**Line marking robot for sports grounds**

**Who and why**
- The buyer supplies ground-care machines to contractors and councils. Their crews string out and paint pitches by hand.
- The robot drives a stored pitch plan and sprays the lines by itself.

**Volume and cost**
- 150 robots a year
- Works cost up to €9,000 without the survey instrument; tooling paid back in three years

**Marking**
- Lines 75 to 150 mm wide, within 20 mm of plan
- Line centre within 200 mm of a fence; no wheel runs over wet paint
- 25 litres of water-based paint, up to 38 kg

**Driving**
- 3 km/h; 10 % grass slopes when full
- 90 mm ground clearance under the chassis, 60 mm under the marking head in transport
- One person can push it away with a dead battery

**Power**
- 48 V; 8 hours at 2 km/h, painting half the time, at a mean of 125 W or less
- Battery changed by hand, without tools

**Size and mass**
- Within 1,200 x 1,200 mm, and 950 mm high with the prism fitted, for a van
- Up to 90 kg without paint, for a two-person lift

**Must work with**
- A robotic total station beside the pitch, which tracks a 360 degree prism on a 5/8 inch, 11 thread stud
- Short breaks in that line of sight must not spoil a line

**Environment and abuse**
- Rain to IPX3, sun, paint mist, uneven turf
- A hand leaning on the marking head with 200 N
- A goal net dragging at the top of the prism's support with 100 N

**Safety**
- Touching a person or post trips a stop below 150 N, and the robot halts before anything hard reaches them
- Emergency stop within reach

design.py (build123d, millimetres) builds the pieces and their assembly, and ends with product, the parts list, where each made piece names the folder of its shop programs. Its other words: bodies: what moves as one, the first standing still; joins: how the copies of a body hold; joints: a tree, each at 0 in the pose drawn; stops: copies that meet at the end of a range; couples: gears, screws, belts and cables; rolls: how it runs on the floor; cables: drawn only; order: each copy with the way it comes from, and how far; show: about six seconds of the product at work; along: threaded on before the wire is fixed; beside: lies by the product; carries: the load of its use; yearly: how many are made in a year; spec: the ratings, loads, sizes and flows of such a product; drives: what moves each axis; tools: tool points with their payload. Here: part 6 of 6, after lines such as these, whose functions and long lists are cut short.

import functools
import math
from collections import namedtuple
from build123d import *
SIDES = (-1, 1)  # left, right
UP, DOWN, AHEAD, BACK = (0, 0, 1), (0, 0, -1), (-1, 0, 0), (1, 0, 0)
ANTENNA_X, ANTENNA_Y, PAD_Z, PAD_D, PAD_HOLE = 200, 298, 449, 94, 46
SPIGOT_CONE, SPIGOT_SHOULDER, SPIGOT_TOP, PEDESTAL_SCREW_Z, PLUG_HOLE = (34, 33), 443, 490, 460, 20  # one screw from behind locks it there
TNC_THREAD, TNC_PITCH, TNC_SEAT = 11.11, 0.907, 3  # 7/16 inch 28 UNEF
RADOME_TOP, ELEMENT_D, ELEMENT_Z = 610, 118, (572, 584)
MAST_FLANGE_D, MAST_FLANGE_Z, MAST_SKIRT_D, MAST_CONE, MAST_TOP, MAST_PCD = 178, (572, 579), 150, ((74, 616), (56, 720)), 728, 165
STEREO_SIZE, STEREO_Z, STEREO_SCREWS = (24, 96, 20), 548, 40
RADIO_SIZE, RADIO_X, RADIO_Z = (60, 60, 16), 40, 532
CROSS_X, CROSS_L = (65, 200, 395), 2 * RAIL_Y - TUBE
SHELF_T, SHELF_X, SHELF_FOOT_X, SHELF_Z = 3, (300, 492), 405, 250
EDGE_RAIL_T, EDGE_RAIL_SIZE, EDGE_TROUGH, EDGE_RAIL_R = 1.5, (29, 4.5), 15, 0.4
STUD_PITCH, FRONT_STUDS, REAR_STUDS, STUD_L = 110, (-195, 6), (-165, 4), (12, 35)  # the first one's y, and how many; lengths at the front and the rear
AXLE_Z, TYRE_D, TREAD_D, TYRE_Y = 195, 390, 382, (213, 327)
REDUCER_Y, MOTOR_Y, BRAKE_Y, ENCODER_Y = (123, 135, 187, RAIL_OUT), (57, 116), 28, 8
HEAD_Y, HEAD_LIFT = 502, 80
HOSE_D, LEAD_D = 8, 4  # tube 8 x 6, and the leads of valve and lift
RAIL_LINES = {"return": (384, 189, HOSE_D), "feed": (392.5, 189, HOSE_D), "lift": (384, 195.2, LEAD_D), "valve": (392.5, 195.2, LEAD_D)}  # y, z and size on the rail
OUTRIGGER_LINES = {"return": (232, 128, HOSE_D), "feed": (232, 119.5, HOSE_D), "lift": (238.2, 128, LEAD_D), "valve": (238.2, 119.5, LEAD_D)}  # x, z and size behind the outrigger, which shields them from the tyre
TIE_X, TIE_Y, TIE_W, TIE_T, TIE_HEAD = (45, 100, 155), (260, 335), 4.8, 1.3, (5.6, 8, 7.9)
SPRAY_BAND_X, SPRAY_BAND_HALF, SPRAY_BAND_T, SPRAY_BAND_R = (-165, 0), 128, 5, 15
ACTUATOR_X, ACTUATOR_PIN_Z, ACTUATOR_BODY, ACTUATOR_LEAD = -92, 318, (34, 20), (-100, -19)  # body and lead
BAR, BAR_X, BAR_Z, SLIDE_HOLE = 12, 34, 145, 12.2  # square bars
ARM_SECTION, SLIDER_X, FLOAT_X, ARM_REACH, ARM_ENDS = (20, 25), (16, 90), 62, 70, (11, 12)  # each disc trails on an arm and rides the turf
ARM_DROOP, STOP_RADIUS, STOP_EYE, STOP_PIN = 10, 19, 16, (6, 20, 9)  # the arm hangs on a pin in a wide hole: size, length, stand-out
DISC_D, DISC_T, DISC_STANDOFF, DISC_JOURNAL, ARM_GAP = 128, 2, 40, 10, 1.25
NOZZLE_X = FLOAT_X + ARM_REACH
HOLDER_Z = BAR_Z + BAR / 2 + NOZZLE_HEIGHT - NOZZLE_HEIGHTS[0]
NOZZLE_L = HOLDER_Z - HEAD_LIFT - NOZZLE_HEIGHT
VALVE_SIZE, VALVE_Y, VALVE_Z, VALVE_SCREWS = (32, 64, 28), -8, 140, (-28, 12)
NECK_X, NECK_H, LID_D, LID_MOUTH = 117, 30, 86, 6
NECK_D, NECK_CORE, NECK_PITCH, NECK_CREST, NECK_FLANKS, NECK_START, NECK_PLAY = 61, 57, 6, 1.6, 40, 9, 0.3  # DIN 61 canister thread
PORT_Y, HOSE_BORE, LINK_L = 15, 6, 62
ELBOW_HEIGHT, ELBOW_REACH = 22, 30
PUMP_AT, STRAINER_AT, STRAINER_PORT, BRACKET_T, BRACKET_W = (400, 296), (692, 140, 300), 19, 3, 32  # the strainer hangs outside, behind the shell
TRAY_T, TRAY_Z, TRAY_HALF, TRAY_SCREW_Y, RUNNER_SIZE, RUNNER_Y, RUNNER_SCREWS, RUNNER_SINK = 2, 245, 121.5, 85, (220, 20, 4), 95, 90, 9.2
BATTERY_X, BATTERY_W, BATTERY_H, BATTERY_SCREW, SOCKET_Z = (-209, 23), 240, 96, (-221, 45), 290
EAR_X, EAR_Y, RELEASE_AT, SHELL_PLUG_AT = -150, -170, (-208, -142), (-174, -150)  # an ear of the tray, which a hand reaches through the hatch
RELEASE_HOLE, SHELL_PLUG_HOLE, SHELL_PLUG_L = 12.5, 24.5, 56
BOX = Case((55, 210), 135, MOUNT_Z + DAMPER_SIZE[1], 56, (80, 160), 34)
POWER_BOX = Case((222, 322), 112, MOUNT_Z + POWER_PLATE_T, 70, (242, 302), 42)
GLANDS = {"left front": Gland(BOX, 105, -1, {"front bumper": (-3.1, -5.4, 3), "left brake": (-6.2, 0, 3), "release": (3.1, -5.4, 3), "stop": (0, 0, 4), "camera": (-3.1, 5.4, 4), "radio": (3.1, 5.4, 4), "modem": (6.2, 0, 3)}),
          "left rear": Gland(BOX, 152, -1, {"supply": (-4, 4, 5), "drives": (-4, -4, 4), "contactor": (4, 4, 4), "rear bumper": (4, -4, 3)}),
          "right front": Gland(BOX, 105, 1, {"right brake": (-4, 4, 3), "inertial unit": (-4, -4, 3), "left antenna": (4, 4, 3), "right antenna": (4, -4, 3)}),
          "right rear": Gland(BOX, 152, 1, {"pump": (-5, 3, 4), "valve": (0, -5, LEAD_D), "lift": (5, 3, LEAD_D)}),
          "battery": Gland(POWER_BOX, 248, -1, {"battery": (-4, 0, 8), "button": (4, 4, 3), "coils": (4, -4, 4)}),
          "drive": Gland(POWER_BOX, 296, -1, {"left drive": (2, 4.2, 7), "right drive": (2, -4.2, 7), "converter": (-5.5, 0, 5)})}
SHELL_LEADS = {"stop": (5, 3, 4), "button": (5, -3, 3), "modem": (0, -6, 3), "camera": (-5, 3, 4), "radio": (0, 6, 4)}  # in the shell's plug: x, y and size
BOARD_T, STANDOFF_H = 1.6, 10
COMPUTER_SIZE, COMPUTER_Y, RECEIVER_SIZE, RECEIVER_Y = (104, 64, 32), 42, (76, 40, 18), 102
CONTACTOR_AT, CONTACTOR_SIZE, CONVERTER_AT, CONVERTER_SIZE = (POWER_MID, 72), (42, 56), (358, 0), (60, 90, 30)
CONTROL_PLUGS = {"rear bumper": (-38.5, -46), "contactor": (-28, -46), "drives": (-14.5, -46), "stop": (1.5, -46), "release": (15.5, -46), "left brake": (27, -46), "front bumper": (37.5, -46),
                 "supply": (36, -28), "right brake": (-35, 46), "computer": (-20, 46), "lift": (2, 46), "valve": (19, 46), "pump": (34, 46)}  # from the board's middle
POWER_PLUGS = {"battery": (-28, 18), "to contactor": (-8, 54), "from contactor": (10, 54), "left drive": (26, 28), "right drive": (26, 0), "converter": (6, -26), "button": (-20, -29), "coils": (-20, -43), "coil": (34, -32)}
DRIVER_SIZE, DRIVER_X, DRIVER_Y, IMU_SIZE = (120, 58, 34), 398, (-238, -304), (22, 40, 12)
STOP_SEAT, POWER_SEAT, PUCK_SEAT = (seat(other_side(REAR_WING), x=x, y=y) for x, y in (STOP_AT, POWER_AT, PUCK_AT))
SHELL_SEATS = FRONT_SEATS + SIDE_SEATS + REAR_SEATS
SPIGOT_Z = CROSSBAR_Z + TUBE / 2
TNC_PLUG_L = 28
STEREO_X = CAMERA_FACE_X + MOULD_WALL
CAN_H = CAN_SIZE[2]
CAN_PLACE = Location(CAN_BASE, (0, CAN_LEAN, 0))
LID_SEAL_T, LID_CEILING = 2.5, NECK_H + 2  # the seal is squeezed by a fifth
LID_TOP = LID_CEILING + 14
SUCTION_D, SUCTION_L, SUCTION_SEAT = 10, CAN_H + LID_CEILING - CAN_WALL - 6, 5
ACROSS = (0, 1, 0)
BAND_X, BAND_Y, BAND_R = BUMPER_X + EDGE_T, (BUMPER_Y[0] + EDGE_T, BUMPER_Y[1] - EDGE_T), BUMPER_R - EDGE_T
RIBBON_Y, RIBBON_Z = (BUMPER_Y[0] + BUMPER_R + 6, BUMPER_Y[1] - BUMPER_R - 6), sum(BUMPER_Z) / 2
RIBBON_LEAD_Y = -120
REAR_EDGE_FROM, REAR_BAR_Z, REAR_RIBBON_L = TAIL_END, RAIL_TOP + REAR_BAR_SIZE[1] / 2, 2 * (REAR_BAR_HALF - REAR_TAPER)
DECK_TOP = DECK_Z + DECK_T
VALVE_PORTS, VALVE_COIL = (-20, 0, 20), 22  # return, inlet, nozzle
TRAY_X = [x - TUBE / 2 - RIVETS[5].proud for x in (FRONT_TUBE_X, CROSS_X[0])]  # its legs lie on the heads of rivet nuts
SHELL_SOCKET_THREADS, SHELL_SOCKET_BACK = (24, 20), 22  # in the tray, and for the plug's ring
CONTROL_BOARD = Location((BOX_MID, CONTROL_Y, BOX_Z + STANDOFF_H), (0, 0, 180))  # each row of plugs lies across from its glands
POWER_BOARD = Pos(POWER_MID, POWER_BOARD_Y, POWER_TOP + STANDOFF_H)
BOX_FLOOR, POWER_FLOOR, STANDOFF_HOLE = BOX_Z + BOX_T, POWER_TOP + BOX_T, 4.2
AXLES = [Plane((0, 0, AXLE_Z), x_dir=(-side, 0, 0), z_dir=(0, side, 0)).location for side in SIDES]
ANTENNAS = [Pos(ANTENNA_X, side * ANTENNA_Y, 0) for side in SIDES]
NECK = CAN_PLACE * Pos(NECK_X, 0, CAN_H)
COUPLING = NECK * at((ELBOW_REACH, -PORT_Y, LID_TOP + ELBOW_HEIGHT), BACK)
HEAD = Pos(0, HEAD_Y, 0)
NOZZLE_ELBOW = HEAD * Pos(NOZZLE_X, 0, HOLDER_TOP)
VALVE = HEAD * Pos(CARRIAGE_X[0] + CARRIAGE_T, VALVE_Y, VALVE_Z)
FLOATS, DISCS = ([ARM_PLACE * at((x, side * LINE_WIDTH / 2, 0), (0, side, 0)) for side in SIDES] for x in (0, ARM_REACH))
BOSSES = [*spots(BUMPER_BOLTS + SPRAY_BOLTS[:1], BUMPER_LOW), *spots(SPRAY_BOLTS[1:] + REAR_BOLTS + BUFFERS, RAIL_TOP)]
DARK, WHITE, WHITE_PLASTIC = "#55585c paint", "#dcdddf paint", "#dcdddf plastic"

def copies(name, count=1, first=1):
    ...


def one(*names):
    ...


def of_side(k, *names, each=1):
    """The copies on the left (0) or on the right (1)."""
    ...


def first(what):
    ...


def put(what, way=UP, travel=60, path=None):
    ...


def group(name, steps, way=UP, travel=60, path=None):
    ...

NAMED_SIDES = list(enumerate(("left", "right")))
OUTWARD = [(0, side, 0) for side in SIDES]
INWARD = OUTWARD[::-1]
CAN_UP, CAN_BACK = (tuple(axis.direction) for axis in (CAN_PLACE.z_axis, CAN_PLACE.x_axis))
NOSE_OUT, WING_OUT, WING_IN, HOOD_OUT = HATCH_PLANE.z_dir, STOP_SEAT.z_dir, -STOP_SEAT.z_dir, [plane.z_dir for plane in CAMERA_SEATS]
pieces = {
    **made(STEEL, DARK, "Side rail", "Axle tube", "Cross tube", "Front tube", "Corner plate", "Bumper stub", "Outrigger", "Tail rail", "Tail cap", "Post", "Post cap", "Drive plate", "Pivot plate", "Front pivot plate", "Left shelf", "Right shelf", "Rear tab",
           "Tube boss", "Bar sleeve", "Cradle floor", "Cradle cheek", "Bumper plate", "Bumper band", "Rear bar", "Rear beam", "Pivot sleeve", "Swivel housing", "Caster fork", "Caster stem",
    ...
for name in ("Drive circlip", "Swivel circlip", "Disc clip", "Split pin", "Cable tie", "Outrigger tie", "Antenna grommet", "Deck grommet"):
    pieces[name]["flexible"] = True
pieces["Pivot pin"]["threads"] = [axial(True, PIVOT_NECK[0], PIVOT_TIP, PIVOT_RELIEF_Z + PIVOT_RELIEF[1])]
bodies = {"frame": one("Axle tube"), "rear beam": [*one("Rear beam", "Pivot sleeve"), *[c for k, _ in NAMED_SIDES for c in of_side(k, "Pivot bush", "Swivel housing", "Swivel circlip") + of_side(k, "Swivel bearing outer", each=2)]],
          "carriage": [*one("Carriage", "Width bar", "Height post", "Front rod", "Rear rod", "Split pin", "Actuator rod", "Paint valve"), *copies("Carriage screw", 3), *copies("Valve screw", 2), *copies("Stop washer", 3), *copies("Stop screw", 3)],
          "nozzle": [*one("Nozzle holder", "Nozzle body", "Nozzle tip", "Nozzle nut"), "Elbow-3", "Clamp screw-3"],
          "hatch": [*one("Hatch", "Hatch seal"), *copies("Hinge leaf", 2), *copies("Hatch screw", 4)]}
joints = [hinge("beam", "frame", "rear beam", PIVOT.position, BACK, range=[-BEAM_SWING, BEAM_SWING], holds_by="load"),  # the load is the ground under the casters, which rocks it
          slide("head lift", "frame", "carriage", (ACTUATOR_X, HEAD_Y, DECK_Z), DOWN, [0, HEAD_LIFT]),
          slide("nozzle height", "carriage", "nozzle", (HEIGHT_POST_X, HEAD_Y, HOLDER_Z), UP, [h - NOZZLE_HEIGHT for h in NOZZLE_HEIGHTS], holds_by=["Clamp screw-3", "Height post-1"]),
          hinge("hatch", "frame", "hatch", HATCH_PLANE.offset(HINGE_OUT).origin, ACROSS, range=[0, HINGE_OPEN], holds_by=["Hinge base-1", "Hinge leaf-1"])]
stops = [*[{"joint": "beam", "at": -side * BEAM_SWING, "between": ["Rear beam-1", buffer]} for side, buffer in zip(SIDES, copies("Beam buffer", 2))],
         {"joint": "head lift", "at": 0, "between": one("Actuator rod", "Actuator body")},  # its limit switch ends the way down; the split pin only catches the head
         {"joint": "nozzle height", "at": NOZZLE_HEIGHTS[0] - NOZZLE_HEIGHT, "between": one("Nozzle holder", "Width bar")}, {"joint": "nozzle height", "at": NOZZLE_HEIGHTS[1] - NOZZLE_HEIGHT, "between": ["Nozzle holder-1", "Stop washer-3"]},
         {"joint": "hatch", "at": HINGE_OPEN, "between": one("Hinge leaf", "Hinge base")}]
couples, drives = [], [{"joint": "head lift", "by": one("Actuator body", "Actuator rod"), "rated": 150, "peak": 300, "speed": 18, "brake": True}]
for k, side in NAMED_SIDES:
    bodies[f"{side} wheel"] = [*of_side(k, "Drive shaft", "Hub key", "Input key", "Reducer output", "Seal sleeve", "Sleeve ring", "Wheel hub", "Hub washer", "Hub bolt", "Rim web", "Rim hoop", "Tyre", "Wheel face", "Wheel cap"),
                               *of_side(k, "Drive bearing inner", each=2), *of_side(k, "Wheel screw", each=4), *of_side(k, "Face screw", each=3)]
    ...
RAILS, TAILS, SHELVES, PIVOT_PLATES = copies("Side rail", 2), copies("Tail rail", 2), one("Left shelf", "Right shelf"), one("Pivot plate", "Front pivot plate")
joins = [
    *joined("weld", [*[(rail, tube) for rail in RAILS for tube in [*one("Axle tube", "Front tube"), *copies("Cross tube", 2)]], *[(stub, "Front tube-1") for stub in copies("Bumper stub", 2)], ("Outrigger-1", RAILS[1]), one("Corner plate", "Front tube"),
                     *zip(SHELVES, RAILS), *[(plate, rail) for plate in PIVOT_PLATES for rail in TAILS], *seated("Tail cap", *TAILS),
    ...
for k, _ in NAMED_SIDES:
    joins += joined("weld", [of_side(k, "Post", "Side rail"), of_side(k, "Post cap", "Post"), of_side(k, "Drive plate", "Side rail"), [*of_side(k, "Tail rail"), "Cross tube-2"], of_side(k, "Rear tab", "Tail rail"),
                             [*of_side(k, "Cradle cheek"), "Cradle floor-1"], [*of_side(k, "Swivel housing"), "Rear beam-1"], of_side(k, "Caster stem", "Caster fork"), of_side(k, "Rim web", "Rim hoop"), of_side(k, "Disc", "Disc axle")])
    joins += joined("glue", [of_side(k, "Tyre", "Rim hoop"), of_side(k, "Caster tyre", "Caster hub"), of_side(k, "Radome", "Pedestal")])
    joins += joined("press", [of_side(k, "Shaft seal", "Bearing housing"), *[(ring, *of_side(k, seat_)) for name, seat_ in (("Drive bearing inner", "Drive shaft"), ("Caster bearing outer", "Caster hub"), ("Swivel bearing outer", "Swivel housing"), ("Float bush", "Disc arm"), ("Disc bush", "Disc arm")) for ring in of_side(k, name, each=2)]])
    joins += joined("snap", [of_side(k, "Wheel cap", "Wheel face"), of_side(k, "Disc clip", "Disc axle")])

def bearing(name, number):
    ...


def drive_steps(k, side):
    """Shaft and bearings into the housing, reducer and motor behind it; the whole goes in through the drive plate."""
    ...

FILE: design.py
def wheel_steps(k, side):
    out = OUTWARD[k]
    rim = [first(of_side(k, "Rim hoop")), put(of_side(k, "Rim web"), out), put(of_side(k, "Tyre"), out, 120)]
    sleeve = [first(of_side(k, "Seal sleeve")), put(of_side(k, "Sleeve ring"), INWARD[k], 10)]
    return [*group(f"{side} sleeve", sleeve, out), put(of_side(k, "Hub key"), AXLES[k].x_axis.direction, 15),
            put(of_side(k, "Wheel hub"), out), put(of_side(k, "Hub washer"), out, 25), put(of_side(k, "Hub bolt"), out, 35), *group(f"{side} wheel", rim, out, 130), put(of_side(k, "Wheel screw", each=4), out, 30),
            put(of_side(k, "Wheel face"), out, 40), put(of_side(k, "Face screw", each=3), out, 20), put(of_side(k, "Wheel cap"), out, 20)]

def caster_steps(k, side):
    out, inward, spacers = OUTWARD[k], INWARD[k], of_side(k, "Wheel spacer", each=2)
    wheel = [first(of_side(k, "Caster hub")), put(of_side(k, "Caster tyre"), out, 90), put(bearing("Caster", 2 * k + 1), inward, 20), put(of_side(k, "Axle spacer"), out, 80), put(bearing("Caster", 2 * k + 2), out, 20)]
    fork = [first(of_side(k, "Caster fork")), put(of_side(k, "Caster stem"), UP, 20), *group(f"{side} caster wheel", wheel, DOWN, 120), put(spacers, DOWN, 80), put(of_side(k, "Caster bolt"), inward, 115),
            put(of_side(k, "Caster washer"), out, 30), put(of_side(k, "Caster nut"), out, 30)]
    return [put(bearing("Swivel", 2 * k + 2), DOWN), put(of_side(k, "Swivel spacer"), DOWN), put(bearing("Swivel", 2 * k + 1), DOWN, 30), put(of_side(k, "Swivel circlip"), DOWN, 20),
            *group(f"{side} caster", fork, DOWN, 90), put(of_side(k, "Stem nut"), UP, 30)]


def arm_steps(k, side):
    out, inward = OUTWARD[k], INWARD[k]
    inner, outer = zip(of_side(k, "Float bush", each=2), of_side(k, "Disc bush", each=2))
    disc = [first(of_side(k, "Disc")), put(of_side(k, "Disc axle"), out, 10)]
    arm = [first(of_side(k, "Disc arm")), put(list(inner), inward, 15), put(list(outer), out, 15)]
    slider = [first(of_side(k, "Arm slider")), put(of_side(k, "Stop pin"), inward, 15), *group(f"{side} arm", arm, inward, 15), put(of_side(k, "Float washer"), inward, 10), put(of_side(k, "Float screw"), inward, 45),
              *group(f"{side} disc", disc, inward), put(of_side(k, "Disc clip"), -DISCS[k].x_axis.direction, 20)]
    return [*group(f"{side} slider", slider, out, 80), put(of_side(k, "Clamp screw"), AHEAD, 20), put(of_side(k, "Stop washer"), out, 10), put(of_side(k, "Stop screw"), out, 20)]


def antenna_steps(k, side):
    steps = [first(of_side(k, "Pedestal")), put(of_side(k, "Antenna element"), UP, 30), put(of_side(k, "Radome"), UP, 20)]
    mast = [*group("mast", [first("Prism mast-1"), put("Prism insert-1", UP, 25)]), put("Mast ring-1", DOWN, 170), put(copies("Mast screw", 6), DOWN, 15), put(one("Prism base", "Prism glass", "Prism cap"), UP, 30)]
    return [put(of_side(k, "Antenna plug"), UP, 15), *group(f"{side} antenna", steps + mast * k, UP, 90), put(of_side(k, "Pedestal screw"), BACK, 30)]


def edge_steps(end, out, studs, number, *spacers):
    """Studs, switch and rubber on to the rail, that on to the steel, and then any spacers, and washers and nuts from that number on."""
    edge = [first(f"{end} edge rail-1"), put(copies(f"{end} edge stud", studs), out, 35), put(f"{end} ribbon switch-1", out, 10), put(f"{end} edge-1", out, 50)]
    return [*group(f"{end.lower()} edge", edge, out, 50), *spacers, *[put(copies(name, studs, number), -Vector(out), 15) for name in ("Edge washer", "Edge nut")]]


def gland_steps(case):
    return [step for k, (name, gland) in enumerate(GLANDS.items(), 1) if gland.case == case for step in (
        put([f"Cable gland-{k}", f"{name.capitalize()} insert-1"], (0, gland.side, 0), 15), put(f"Gland nut-{k}", (0, -gland.side, 0), 12))]


def lid_steps(seal, lid, number, path):
    return [put(seal, path=path), put(copies("Lid spacer", 4, number), UP, 10), put(lid, path=path), put(copies("Lid screw", 4, number), UP, 15)]


def on_both_sides(steps):
    return [step for k, side in NAMED_SIDES for step in steps(k, side)]


def sideways(name, travel=30, each=1):
    return [put(of_side(k, name, each=each), OUTWARD[k], travel) for k, _ in NAMED_SIDES]


def bolted(bolts, number):
    """Washers and bolts, from the washer of that number on."""
    return [put(copies("Bolt washer", len(bolts), number), UP, 10), put(bolts, UP, 65)]


def shell_nuts(start, count):
    return [put(f"Clinch nut M6-{k + 1}", -SHELL_SEATS[k].z_dir, 8) for k in range(start, start + count)]


TRIPOD_COPIES = [*one("Tripod head", "Tripod screw", "Leg strap"), *copies("Leg rod", 6), *[copy for name in ("Leg socket", "Leg clamp", "Leg slider", "Leg guide", "Leg shoe") for copy in copies(name, 3)]]
STATION_COPIES = [*one("Tribrach base", "Station body", "Station handle", "Telescope", "Eyepiece", "Plummet knob", "Lock knob", "Trigger key", "Station screen", "Station keys"), *copies("Foot screw", 3), *copies("Station cover", 2), *copies("Drive knob", 2)]

order = [
    first("Axle tube-1"), *sideways("Side rail"), put(copies("Cross tube", 2)), put("Front tube-1"), put("Corner plate-1", OUTWARD[0]), put(copies("Bumper stub", 2), AHEAD), put("Outrigger-1", ACROSS), put(copies("Tail rail", 2), BACK), put(copies("Tail cap", 2), BACK),
    put(copies("Post", 2)), put(copies("Post cap", 2)), *sideways("Drive plate"), put(PIVOT_PLATES), put("Left shelf-1", OUTWARD[0]), put("Right shelf-1", OUTWARD[1]), put(copies("Rear tab", 2)),
    put("Strainer bracket-1", ACROSS), put(copies("Tube boss", len(BOSSES)), UP, 35),
    put(["Tube plug-1", "Tube plug-6"], ACROSS, 20), put(copies("Tube plug", 2, 2), AHEAD, 20), put(copies("Tube plug", 2, 4), BACK, 20),
    put(copies("Rivet nut M5", 8), DOWN, 15), put(copies("Rivet nut M5", 4, 9), BACK, 15), put(copies("Rivet nut M5", 4, 13), AHEAD, 15),
    put(copies("Rivet nut M4", 10), UP, 20), *sideways("Rivet nut M6", 20, 2), put(copies("Clinch nut M4", 8), DOWN, 8), *shell_nuts(2, 6), put(copies("Beam buffer", 2), UP, 30),
    *on_both_sides(drive_steps),
    *group("rear axle", [first("Rear beam-1"), put("Pivot sleeve-1", BACK), *sideways("Swivel housing"), put("Pivot bush-1", AHEAD, 25), put("Pivot bush-2", BACK, 25), *on_both_sides(caster_steps)], UP, 230),
    put(copies("Pivot shim", 2), UP, 40), put("Pivot pin-1", BACK, 80), put("Pivot washer-1", AHEAD, 30), put("Pivot nut-1", AHEAD, 30),
    *on_both_sides(wheel_steps),
    *group("power unit", [
        first("Power plate-1"), put(copies("Clinch nut M4", 6, 17), DOWN, 15),
        *group("power box", [first("Power box-1"), put(copies("Standoff", 4, 5) + copies("Clinch nut M4", 4, 23), DOWN, 15), *gland_steps(POWER_BOX)]),
        put(one("Contactor", "Converter"), UP, 75), put(copies("Contactor screw", 2) + copies("Power unit screw", 4), UP, 15), put("Power board-1", UP, 70), put(copies("Board screw", 4, 5), UP, 15)]),
    put(copies("Power plate screw", 4), UP, 15), put("Inertial unit-1"), put(copies("Inertial unit screw", 2), UP, 15), put(copies("Damper", 4), UP, 20),
    *group("electronics", [first("Electronics box-1"), put(copies("Standoff", 4) + copies("Clinch nut M3", 4) + copies("Clinch nut M4", 4, 13), DOWN, 15), *gland_steps(BOX), put(one("Controller board", "Computer", "Receiver"), UP, 70), put(copies("Board screw", 4) + copies("Module screw", 4), UP, 15)], UP, 120),
    put(copies("Damper screw", 4), UP, 15),
    *group("tray", [first("Battery tray-1"), put(copies("Rivet nut M5", 2, 17), UP, 15), put(copies("Clinch nut M4", 4, 9), DOWN, 8), put(copies("Runner", 2), UP, 30), put(copies("Runner screw", 4), UP, 15), put("Battery socket-1", AHEAD, 20), put(copies("Socket screw", 2), BACK, 15),
                    put("Release switch-1", DOWN, 35), put(one("Release switch nut", "Shell socket"), UP, 30), put("Shell socket nut-1", DOWN, 25)], UP, 140),
    put(copies("Tray screw", 4), AHEAD, 20),
    put(copies("Motor driver", 2)), put(copies("Driver screw", 4), UP, 15), put("Pump-1"), put(copies("Pump screw", 4), UP, 15), put("Strainer-1", BACK), put(copies("Strainer screw", 2), UP, 15),
    *group("front bumper", [first("Bumper plate-1"), put("Bumper band-1", DOWN, 30), *edge_steps("Front", AHEAD, FRONT_STUDS[1], 1)], UP, 50), *bolted(copies("Bumper bolt", 3), 1),
    *[step for k, side in NAMED_SIDES for step in group(f"{side} tab", [first(of_side(k, "Front tab")), *shell_nuts(k, 1)], path=[[4, 0, 0], [0, 42 * SIDES[k], 0], [0, 0, 150]])], put(copies("Tab screw", 4), BACK, 20),
    *group("rear bumper", [first("Rear bar-1"), put(copies("Bar sleeve", 2), UP, 40), *sideways("Bar plug"), *edge_steps("Rear", BACK, REAR_STUDS[1], 1 + FRONT_STUDS[1], put(copies("Edge spacer", REAR_STUDS[1]), AHEAD, 35))]),
    *bolted(copies("Rear bar bolt", 2), 6),
    put("Rail spacer-1"),
    *group("spray head", [
        first("Spray deck-1"), put("Lift cover-1"), put("Cover cap-1"), put("Spray band-1", DOWN), put("Spray rail-1", DOWN), put(copies("Rod guide", 2), DOWN), put(copies("Guide screw", 4), DOWN, 15),
        put(one("Actuator body", "Actuator rod"), DOWN, 140), put("Actuator pin-1", ACROSS), put("Deck grommet-1", DOWN, 10),
        *group("carriage", [first("Carriage-1"), put("Width bar-1", ACROSS, 210), put("Height post-1", BACK, 20), put(one("Front rod", "Rear rod"), UP, 20), put(["Carriage screw-1", "Carriage screw-3"], DOWN, 20),
                            put("Paint valve-1", DOWN, 40), put(copies("Valve screw", 2), AHEAD, 15),
                            *group("nozzle", [first("Nozzle holder-1"), *group("spray nozzle", [first(one("Nozzle body", "Nozzle tip")), put("Nozzle nut-1", UP, 20)], DOWN, 20), put("Elbow-3", UP, 20)], UP, 80),
                            put("Clamp screw-3", ACROSS, 20), put("Stop washer-3", UP, 10), put("Stop screw-3", UP, 20), *on_both_sides(arm_steps)], DOWN, 170),
        put("Carriage screw-2", DOWN, 20), put("Split pin-1", OUTWARD[0], 25)]),
    *bolted(one("Spray rail bolt", "Outrigger bolt"), 4), {**first(copies("Cable tie", len(TIE_X)) + copies("Outrigger tie", len(TIE_Y))), "in_place": "tied"},
    *lid_steps("Box seal-1", "Box lid-1", 1, [[0, 0, 30], [10, 0, 0], [0, 0, 170]]), *lid_steps("Power seal-1", "Power lid-1", 5, [[0, 0, 200]]),  # once every lead of the chassis is plugged in
    *group("cradle", [first("Cradle floor-1"), *sideways("Cradle cheek")], UP, 130), *sideways("Cheek screw", 15, 2),
    put("Battery-1", AHEAD, 290), put(copies("Battery screw", 2), UP, 24),
    *group("crossbar", [first("Crossbar-1"), put(copies("Antenna spigot", 2), UP, 20), put(copies("Spigot screw", 4), DOWN, 45), put(copies("Antenna socket", 2), UP, 15), put(copies("Antenna grommet", 2), DOWN, 10)]),
    put(copies("Crossbar screw", 2), UP, 45),
    *group("shell", [
        first("Shell-1"),
        *group("camera", [first("Camera stand-1"), *[put(insert, -way, 15) for insert, way in zip(copies("Stand insert", 4), HOOD_OUT)], put("Stereo camera-1", path=[[3, 0, 0], [0, 0, 40]]), put("Radio-1", UP, 50), put(copies("Camera screw", 4), UP, 15),
                          put("Dome-1", UP, 40), put(copies("Dome screw", 2), DOWN, 30)], UP, 30),
        *[put(screw, -way, 15) for screw, way in zip(copies("Stand screw", 4), HOOD_OUT)],
        *group("hatch", [first("Hatch-1"), put("Hatch seal-1", -NOSE_OUT, 10), put(copies("Hinge base", 2) + copies("Hinge leaf", 2), NOSE_OUT, 20), put(copies("Hatch screw", 4), -NOSE_OUT, 15)], NOSE_OUT, 20), put(copies("Hinge screw", 4), -NOSE_OUT, 15),
        put(one("Stop button body", "Stop button head"), WING_OUT, 35), put(one("Power button", "Modem antenna"), WING_OUT, 45), put(one("Stop button nut", "Power button nut", "Modem antenna nut"), WING_IN, 40), put("Stop contacts-1", WING_IN, 20)], UP, 340),
    *[put(f"{name}-{k + 1}", plane.z_dir, 25) for k, plane in enumerate(SHELL_SEATS) for name in ("Shell sleeve", "Shell washer", "Shell screw")],
    put("Shell plug-1", path=[[0, 0, 32], [-68, 0, 0], [0, 55, 0], [-100, 0, 0]]),  # with the hatch swung open
    *on_both_sides(antenna_steps),
    put("Belly plate-1", DOWN, 30), put(copies("Belly screw", 8), DOWN, 20),
    put("Canister-1", CAN_UP, 220),
    {"group": "cap", "steps": [first("Canister cap-1"), put("Suction tube-1", -Vector(CAN_UP), 40), put("Cap seal-1", -Vector(CAN_UP), 470), put("Breather-1", CAN_UP, 15), put(copies("Elbow", 2), CAN_UP, 15)]},
    {**put("@cap", path=[list(Vector(CAN_UP) * travel) for travel in (3 * NECK_PITCH, 450)]), "lead": NECK_PITCH, "at": list((CAN_PLACE * Pos(NECK_X, 0, CAN_H)).position)},
    put("Hose coupling-1", CAN_BACK, 25),
    put(TRIPOD_COPIES), put(STATION_COPIES, UP, 30)]


# ---------------------------------------------------------------- Cables and hoses
# Under the shell they are tied to the frame's tubes or clipped to the shell, and the ribbon switches' leads are potted in their holes; neither is drawn
def cable(d, *route, finish="black rubber"):
    """Straight runs between corners, each bent to 3.3 diameters. A corner on a moving body is given as (body, point)."""
    owners = [corner[0] if isinstance(corner, tuple) and len(corner) == 2 else "frame" for corner in route]
    points = [Vector(corner[1] if owner != "frame" else corner) for owner, corner in zip(owners, route)]
    ways = [(b - a).normalized() for a, b in zip(points, points[1:])]
    through = [(owners[0], points[0], ways[0])]
    for owner, point, before, after in zip(owners[1:], points[1:], ways, ways[1:]):
        lead = max(3.3 * d * math.tan(math.radians(before.get_angle(after)) / 2), 1)
        through += [(owner, point - before * lead, before), (owner, point + after * lead, after)]
    through.append((owners[-1], points[-1], ways[-1]))
    return {"d": d, "finish": finish, "through": [[owner, [round(v, 2) for v in point], [round(v, 4) for v in way]] for owner, point, way in through]}


def hose(*route):
    return cable(HOSE_D, *route, finish=WHITE_PLASTIC)


def riding(body, *points):
    return [(body, point) for point in points]


def in_place(place, *points):
    return [(place * Pos(point)).position for point in points]


def rising(board, place, rise):
    """Up from a plug of a board."""
    x, y, z = (board * Pos(*place, BOARD_T)).position
    return [(x, y, z), (x, y, rise)]


def gland(lead, beyond, inside=22):
    """Out through a box's wall by the hole that this lead has in its gland."""
    (case, x, side, leads), = [entry for entry in GLANDS.values() if lead in entry.leads]
    return [(x + leads[lead][0], side * y, case.z + case.gland_z + leads[lead][1]) for y in (case.half - inside, case.half + beyond)]


def leftward(lead, beyond):
    """From the controller board out through the box's left wall."""
    way = gland(lead, beyond)
    return rising(CONTROL_BOARD, CONTROL_PLUGS[lead], way[0][2]) + way


def rightward(lead, beyond, rise):
    """From the controller board over the computer, and out through the right wall."""
    way = gland(lead, beyond, 18)
    return [*rising(CONTROL_BOARD, CONTROL_PLUGS[lead], rise), (way[0][0], COMPUTER_Y + COMPUTER_SIZE[1] / 2 + 6, rise), *way]


def power(lead, beyond):
    """From the power board out through its box's wall."""
    way = gland(lead, beyond, 16)
    return rising(POWER_BOARD, POWER_PLUGS[lead], way[0][2]) + way


def to_shell_socket(lead):
    """Forward over the left drive, and up into the socket."""
    (x, y), (dx, dy, _) = SHELL_PLUG_AT, SHELL_LEADS[lead]
    return [(50, y - 14 + 1.5 * dy, 240 + dx), (-60, y - 14 + 1.5 * dy, 240 + dx), (-125, y + dy, 198 + dx), (x + dx, y + dy, 198 + dx), (x + dx, y + dy, TRAY_Z - SHELL_SOCKET_BACK)]


def from_shell_plug(lead):
    (x, y), (dx, dy, _) = SHELL_PLUG_AT, SHELL_LEADS[lead]
    return [(x + dx, y + dy, z) for z in (TRAY_Z + SHELL_PLUG_L, 345 - dx)]


def over_crossbar(lead, y):
    """Along the shell's left wing, so that it lifts off with the shell."""
    return [*from_shell_plug(lead), (20, y, SPIGOT_Z + 6), (ANTENNA_X + 30, y, SPIGOT_Z + 6)]


def antenna_loop(side):
    """From the element to its plug: slack enough to hold the pedestal over its spigot and screw the plug on."""
    top, r = SPIGOT_TOP + TNC_SEAT + 2 + TNC_PLUG_L, 17.5
    return in_place(ANTENNAS[side], (0, 0, top), *[(x * r, y * r, top + 9 + 3 * k) for k, (x, y) in enumerate(((0, 0), (0, 1), (-1, 1), (-1, -1), (1, -1), (1, 0), (0, 0)))], (0, 0, AERIAL_Z))


def driver(k, socket, ahead):
    """Forward from one of the sockets in a driver's front."""
    y, z = DRIVER_Y[k] + (21, 9, -3, -13)[socket], SHELF_Z + 17
    return [(DRIVER_X - DRIVER_SIZE[0] / 2, y, z), (ahead, y, z)]


def computer(x, side, out, z=185):
    """Out of the computer's left or right side."""
    return [(x, COMPUTER_Y + side * COMPUTER_SIZE[1] / 2, z), (x, out, z)]


def motor(side, part, ahead):
    """From the front into the plug of a motor, its brake or its encoder."""
    x, y = {"phases": (-38, MOTOR_Y[0] + 16), "brake": (-34, BRAKE_Y + 10), "encoder": (-34, ENCODER_Y + 10)}[part]
    return [(ahead, side * y, AXLE_Z), (x, side * y, AXLE_Z)]


def valve_port(k, behind):
    return riding("carriage", *in_place(VALVE, (behind, VALVE_PORTS[k], 10), (VALVE_SIZE[0] + 2, VALVE_PORTS[k], 10)))


def pump_port(side, rise):
    return [(PUMP_AT[0] - 62, PUMP_AT[1] + side * 16, SHELF_Z + z) for z in (68, rise)]


def along_rail(line, start, end):
    """Outward behind the outrigger and under the skirt, up round its end, and forward on the spray rail: 53 from the tyre's side, 40 from its tread."""
    (x, low, _), (y, z, _) = OUTRIGGER_LINES[line], RAIL_LINES[line]
    return [(x, start, low), (x, y, low), (x + 10, y, z + 18), (TIE_X[-1] + 15, y, z), (end, y, z)]


ELBOW_Z, STRAINER_LINE = LID_TOP + ELBOW_HEIGHT, (STRAINER_AT[1], STRAINER_AT[2] - STRAINER_PORT)
CONVERTER_SIDE, CONTACTOR_STUD = CONVERTER_AT[1] - CONVERTER_SIZE[1] / 2, POWER_FLOOR + CONTACTOR_SIZE[1] - 5
RECEIVER_TOP, AERIAL_Z, SOCKET_BACK_Z = BOX_FLOOR + RECEIVER_SIZE[2], ELEMENT_Z[0] - 12, SPIGOT_TOP - 8

# Rails
#   48 V battery, 21 Ah with its own protection, 40 A: socket, power board J1. Pin 1 is minus on every power plug; J1 has pins and the outlets have sockets, so the battery's lead fits nowhere else.
#   48 V drives, 30 A fuse F1 and the contactor, 10 A peak each: J3 left driver, J4 right driver.
#   48 V switched, 7.5 A fuse F2 and transistor Q1, which the power button on J6 turns on softly: J5 converter. While the stop circuit is closed, a relay precharges the drivers from it through R3; when it opens, it drains them through R3 and R5.
#   24 V, converter, 8 A: controller J1 and its 7.5 A fuse; from there the computer with all that it feeds (0.9 A, 2 A blade fuse F2), the stop circuit (F3), and 5 V and 3.3 V for the controller's own chips.
#   24 V safe, behind relay K1: brakes (F4); valve, contactor, the gate of Q7 and the drivers' safe torque off inputs (F5); pump (4 A blade fuse F6); lift (its bridge limits it to 2 A). F3 to F5 reset themselves.
#     Pump and lift hang on it by diodes D11 and D12, so that it falls with K1 while they run down.
#   5 V, computer, 2 A: receiver, inertial unit, camera and radio; the receiver feeds both antennas through their coaxial leads.
# Consumers: only plugs that can be swapped without harm are alike
#   Each drive motor: its driver, by a 3 x 2.5 mm2 cable; its encoder by a screened cable to the same driver. Both drivers: CAN, safe torque off and a limit input for each way of travel from controller J3.
#   Brakes, 0.3 A each: Q2, J7 and J8; Q2 chops to hold them, and D2 freewheels. Pump, 1.9 A: Q4, J9. Valve, 0.25 A: Q5, J10. Lift actuator, 0.9 A: bridge U5, J11.
#   Contactor coil, 0.13 A: Q6, J12, by way of the power board's J7 and J8. Precharge relay: Q7, the same lead. The 4G antenna has a coaxial lead to the computer.
#   Stop button, J4: one contact lies in series with the coil of K1, the other with that of the contactor, with the gate of Q7 and with safe torque off. It cuts drives, pump and lift; the brakes close and the valve returns the paint.
#   Ribbon switches, J5 and J6: comparator U6 drops K1, without the processor, when either is pressed or its lead breaks, and Q8 or Q9 bars travel toward that edge. Timer U7 can then pass it for 5 s, to back off.
#     The edges fold by 8 or more after they have tripped, which stops the laden robot from 0.10 m/s. It is held to that in reverse, and within a metre of anything that the camera sees.
#   Release switch, J14: it opens the stop circuit and feeds both brakes through Q3, so that the robot can be pushed with the stop pressed or the processor dead.
#   With no power at all, each brake is opened by its hand lever; a switch at the lever, in the brake's lead, keeps the stop circuit open until it is put back.
#   Stop button, power button, camera, radio and 4G antenna are on the shell, and share its one plug.
# A day's mean draw, at 2 km/h and painting half the time: traction 48 W; pump and valve, which run only for a line, 26 W; brakes, held at half their voltage, 4 W; coils 3 W; computer and sensors 22 W;
# converter's loss 6 W. That is 109 W, or 8.3 hours on nine tenths of the pack. Painting without a break at 3 km/h takes 160 W.
cables = [
    cable(8, *power("battery", 50), (244, -162, 255), (190, -120, SOCKET_Z), (110, 0, SOCKET_Z), (TRAY_X[1] + 6, 0, SOCKET_Z)),
    *[cable(5, *rising(POWER_BOARD, POWER_PLUGS[plug], CONTACTOR_STUD), (CONTACTOR_AT[0] + 10 * k, CONTACTOR_AT[1] - 3, CONTACTOR_STUD), finish="red rubber") for k, plug in zip(SIDES, ("to contactor", "from contactor"))],
    cable(3, *rising(POWER_BOARD, POWER_PLUGS["coil"], 170), (314, -35, 170), (314, CONTACTOR_AT[1], 170), (CONTACTOR_AT[0] + CONTACTOR_SIZE[0] / 2, CONTACTOR_AT[1], 170)),
    cable(7, *power("left drive", 38), (294, -166, 230), *driver(0, 0, 292)[::-1]),
    cable(7, *power("right drive", 44), (276, -190, 215), *driver(1, 0, 276)[::-1]),
    cable(5, *power("converter", 40), (290.5, -152, 150), (334, -152, 150), (334, -100, 165), (334, CONVERTER_SIDE, 165)),
    cable(3, *power("button", 33), (252, -145, 226), (190, -145, 226), *to_shell_socket("button")),
    cable(4, *leftward("contactor", 36), (156, -171, 234), (188, -153, 234), (252, -153, 234), *power("coils", 41)[::-1]),
    cable(5, *leftward("supply", 40), (148, -175, 244), (190, -139, 244), (344, -139, 244), (344, -139, 158), (344, CONVERTER_SIDE, 158)),
    cable(7, *driver(0, 1, 282), (282, -146, 150), (-80, -146, 150), *motor(-1, "phases", -80)),
    cable(7, *driver(1, 1, 262), (262, -230, 200), (262, -155, 150), (-92, -155, 150), *motor(1, "phases", -92)),
    cable(4, *driver(0, 2, 310), (310, -238, 296), (310, -180, 296), (310, -139, 146), (-60, -139, 146), *motor(-1, "encoder", -60)),
    cable(4, *driver(1, 2, 250), (250, -230, 190), (250, -162, 148), (-110, -162, 148), (-110, -100, 130), *motor(1, "encoder", -104)),
    cable(4, *leftward("drives", 47), (148, -182, 262), (190, -152, 250), (226, -152, 250), (232, -190, 290), (290, -251, 290), *driver(0, 3, 318)[::-1]),
    cable(4, *[(DRIVER_X + DRIVER_SIZE[0] / 2 + out, DRIVER_Y[k] + 16 * SIDES[k], SHELF_Z + 17) for k, out in ((0, 0), (0, 20), (1, 20), (1, 0))]),
    cable(3, *leftward("left brake", 33), (60, -150, 228), (-50, -120, 232), *motor(-1, "brake", -52)),
    cable(3, *rightward("right brake", 33, 208), (60, 160, 232), (-50, 120, 232), *motor(1, "brake", -52)),
    cable(3, *leftward("release", 50), (50, -178, 243), (-60, -178, 243), (-150, -136, 212), (RELEASE_AT[0] + 9, RELEASE_AT[1], 212), (RELEASE_AT[0] + 9, RELEASE_AT[1], TRAY_Z - TRAY_T - 18)),
    cable(3, *leftward("front bumper", 37), (60, -172, 158), (-120, -172, 158), (-170, RIBBON_LEAD_Y, 130), (-245, RIBBON_LEAD_Y, 130), (-262, RIBBON_LEAD_Y, RIBBON_Z), (BAND_X - EDGE_RAIL_T, RIBBON_LEAD_Y, RIBBON_Z)),
    cable(3, *leftward("rear bumper", 33), (156, -168, 163), (186, -144, 163), (230, -131, 160), (330, -131, 150), (400, -122, 148), (450, -116, 138), (640, -112, 138), (680, -108, 152), (700, 0, REAR_BAR_Z), (REAR_EDGE_FROM + EDGE_RAIL_T, 0, REAR_BAR_Z)),
    cable(4, *rightward("pump", 36, 202), (147, 171, 240), (190, 149, 240), (300, 149, 232), (360, 186, 296), (490, 186, 296), (490, PUMP_AT[1], SHELF_Z + 48), (PUMP_AT[0] + 56, PUMP_AT[1], SHELF_Z + 48)),
    cable(LEAD_D, *rightward("valve", 36, 202), (152, 171, 152), (190, 150, 152), (254, 150, 152), (254, 205, 152), *along_rail("valve", 240, -50), (-88, 410, 195),
          *riding("carriage", (-88, 415, 125), *in_place(VALVE, (16, -82, -15), (16, -82, 16), (16, -VALVE_SIZE[1] / 2 - VALVE_COIL, 16)))),
    cable(LEAD_D, *rightward("lift", 42, 202), (160, 177, 160), (190, 155, 160), (254, 155, 160), (254, 208, 160), *along_rail("lift", 243, -62), (ACTUATOR_LEAD[0], 415, 199), (ACTUATOR_LEAD[0], 450, 188),
          (ACTUATOR_LEAD[0], HEAD_Y + ACTUATOR_LEAD[1], 188), (ACTUATOR_LEAD[0], HEAD_Y + ACTUATOR_LEAD[1], 250), (ACTUATOR_LEAD[0], HEAD_Y - ACTUATOR_BODY[1] / 2, 260)),
    cable(4, *rising(CONTROL_BOARD, CONTROL_PLUGS["computer"], 182), *computer(139, -1, -25, 182)[::-1]),
    cable(3, *computer(126, 1, 98, 188), (126, 98, RECEIVER_TOP)),
    cable(3, *computer(92, 1, 88), *gland("inertial unit", 33), (101, 168, 147), (101, 0, 147), (CROSS_X[0] + IMU_SIZE[0] / 2, 0, 147)),
    cable(3, (109, 90, RECEIVER_TOP), (109, 90, 194.5), *gland("left antenna", 33), (109, 168, 300), (170, 150, 360), (170, -230, 360), (ANTENNA_X, -ANTENNA_Y, 360), (ANTENNA_X, -ANTENNA_Y, SOCKET_BACK_Z)),
    cable(3, (109, 100, RECEIVER_TOP), (109, 100, 186.5), *gland("right antenna", 39), (109, 174, 260), (170, 210, 360), (ANTENNA_X, ANTENNA_Y, 360), (ANTENNA_X, ANTENNA_Y, SOCKET_BACK_Z)),
    *[cable(2.5, *antenna_loop(k)) for k, _ in NAMED_SIDES],

    # to the shell's socket, and on from its plug
    cable(4, *leftward("stop", 42), *to_shell_socket("stop")),
    *[cable(SHELL_LEADS[lead][2], *computer(x, -1, -30), *gland(lead, beyond, 60), *to_shell_socket(lead)) for lead, x, beyond in (("camera", 102.5, 37), ("radio", 112, 37), ("modem", 123, 46))],
    cable(4, *over_crossbar("stop", -204), (330, -240, 345), *in_place(STOP_SEAT.location, (7, 13, -90), (7, 13, -44))),
    cable(3, *over_crossbar("button", -210), (295, -250, 355), *in_place(POWER_SEAT.location, (0, 0, -75), (0, 0, -37))),
    cable(3, *over_crossbar("modem", -216), (262, -260, 385), *in_place(PUCK_SEAT.location, (0, 0, -55), (0, 0, -14))),
    cable(4, *from_shell_plug("camera"), (-60, -120, 400), (83, 4, 400), (83, 4, 556), (STEREO_X + STEREO_SIZE[0], 4, 556)),
    cable(4, *from_shell_plug("radio"), (-50, -120, 392), (89, -4, 392), (89, -4, RADIO_Z + 8), (RADIO_X + RADIO_SIZE[0] / 2, -4, RADIO_Z + 8)),

    # canister, strainer, pump, valve, nozzle; while the valve is at rest the paint goes back to the canister. At 0.8 L/min, paint of 50 mPa s loses 0.2 bar a metre
    hose(*in_place(NECK, (ELBOW_REACH + LINK_L + 8, -PORT_Y, ELBOW_Z - 5), (ELBOW_REACH + LINK_L + 8, -PORT_Y, 26), (98, -10, -20), (98, 40, -130)), (STRAINER_AT[0] + 56, STRAINER_AT[1], 345), (STRAINER_AT[0] + 56, *STRAINER_LINE), (STRAINER_AT[0] + 14, *STRAINER_LINE)),
    hose((STRAINER_AT[0] - 14, *STRAINER_LINE), (560, *STRAINER_LINE), (420, 220, SHELF_Z + 110), *pump_port(-1, 110)[::-1]),
    hose(*pump_port(1, 110), (275, 290, SHELF_Z + 110), (262, 204, 250), *along_rail("feed", 204, 14), (-30, 428, 189), *riding("carriage", (-30, 430, 115)), *valve_port(1, 100)),
    hose(*in_place(NECK, (ELBOW_REACH - 10, PORT_Y, ELBOW_Z), (ELBOW_REACH + 30, PORT_Y, ELBOW_Z), (74, 30, -10), (102, 80, -130)), (666, 120, 360), (666, 120, 266), (560, 120, 266), (330, 130, 266), (270, 214, 235),
         *along_rail("return", 214, -14), (-56, 410, 190), *riding("carriage", (-56, 410, 120)), *valve_port(0, 80)),
    hose(*valve_port(2, 75)[::-1], *riding("carriage", (-25, 540, 163), (35, 540, 163), (35, 540, 232)), *riding("nozzle", *in_place(NOZZLE_ELBOW, (60, 0, ELBOW_HEIGHT + 65), (60, 0, ELBOW_HEIGHT), (ELBOW_REACH - 10, 0, ELBOW_HEIGHT))))]


def paint_way(inlet, outlet, bar, bore):
    return {"of": "water-based paint", "bar": bar, "in": list(inlet.position), "out": list(outlet.position), "bore": bore}


TOUCH_DOWN = DISCS[0].position.Z - DISC_D / 2  # the lift at which the discs reach level ground
ON_TURF = ARM_DROOP - math.degrees(math.asin((BAR_Z - HEAD_LIFT - DISC_D / 2) / ARM_REACH))

product = {
    "name": "Line marking robot", "yearly": 150, "pieces": pieces, "bodies": bodies, "joins": joins, "joints": joints, "stops": stops, "couples": couples, "drives": drives, "cables": cables, "order": order,
    "tools": [{"on": "Canister-1", "at": list((CAN_PLACE * Pos(0, 0, CAN_H / 2)).position), "payload_kg": 38},  # 25 litres of the heaviest paint
              {"on": "Nozzle tip-1", "at": [NOZZLE_X, HEAD_Y, HOLDER_Z - NOZZLE_L], "payload_kg": 0}],
    "rolls": {"along": list(AHEAD), "wheels": [[f"{side} {joint}", *of_side(k, tyre)] for joint, tyre in (("drive", "Tyre"), ("caster wheel", "Caster tyre")) for k, side in NAMED_SIDES]},
    "carries": [{"on": ["Cradle floor-1"], "newtons": 375}],
    "beside": TRIPOD_COPIES + STATION_COPIES,
    "show": [{"move": {"hatch": 100}, "seconds": 0.8}, {"move": {"hatch": 0}, "seconds": 0.6},
             {"move": {"left width": 15, "right width": 15, "nozzle height": 15}, "seconds": 0.7},
             {"move": {"head lift": TOUCH_DOWN}, "seconds": 0.8}, {"move": {"head lift": HEAD_LIFT, "left float": ON_TURF, "right float": ON_TURF}, "seconds": 0.3},
             {"move": {"roll": 900, "left disc": 805, "right disc": 805}, "seconds": 2.5, "steady": True},
             {"move": {"head lift": TOUCH_DOWN, "left float": 0, "right float": 0}, "seconds": 0.3}, {"move": {"head lift": 0}, "seconds": 0.6},
             {"move": {"left swivel": 80, "right swivel": 100}, "seconds": 0.8}],
    "spec": {"grams": 85000,  # the robot's 75 kg, and 10 kg estimated for total station and tripod
             "volts": 48, "watts": 125, "ip": 3, "run_hours": 8,
             "loads": [*[{"joint": f"{side} drive", "newton_metres": 60} for _, side in NAMED_SIDES],
                       {"on": "Spray deck-1", "newtons": 200, "way": list(DOWN), "at": [sum(SPRAY_BAND_X) / 2, HEAD_Y + SPRAY_BAND_HALF - 10, DECK_TOP]},  # a hand leans on the spray head
                       {"on": "Prism mast-1", "newtons": 100, "way": list(BACK), "at": [ANTENNA_X - MAST_CONE[1][0] / 2, ANTENNA_Y, MAST_CONE[1][1]]}],  # a goal net drags at the mast
             "flows": [paint_way(NECK * Pos(0, -PORT_Y, LID_CEILING - SUCTION_L + 3), COUPLING * Pos(0, -12, LINK_L + 8), 0, 5.5),
                       paint_way(NOZZLE_ELBOW * Pos(ELBOW_REACH - 3, 0, ELBOW_HEIGHT), HEAD * Pos(NOZZLE_X, 0, HOLDER_Z + 2 - NOZZLE_L), 3, 1.2)]},
}
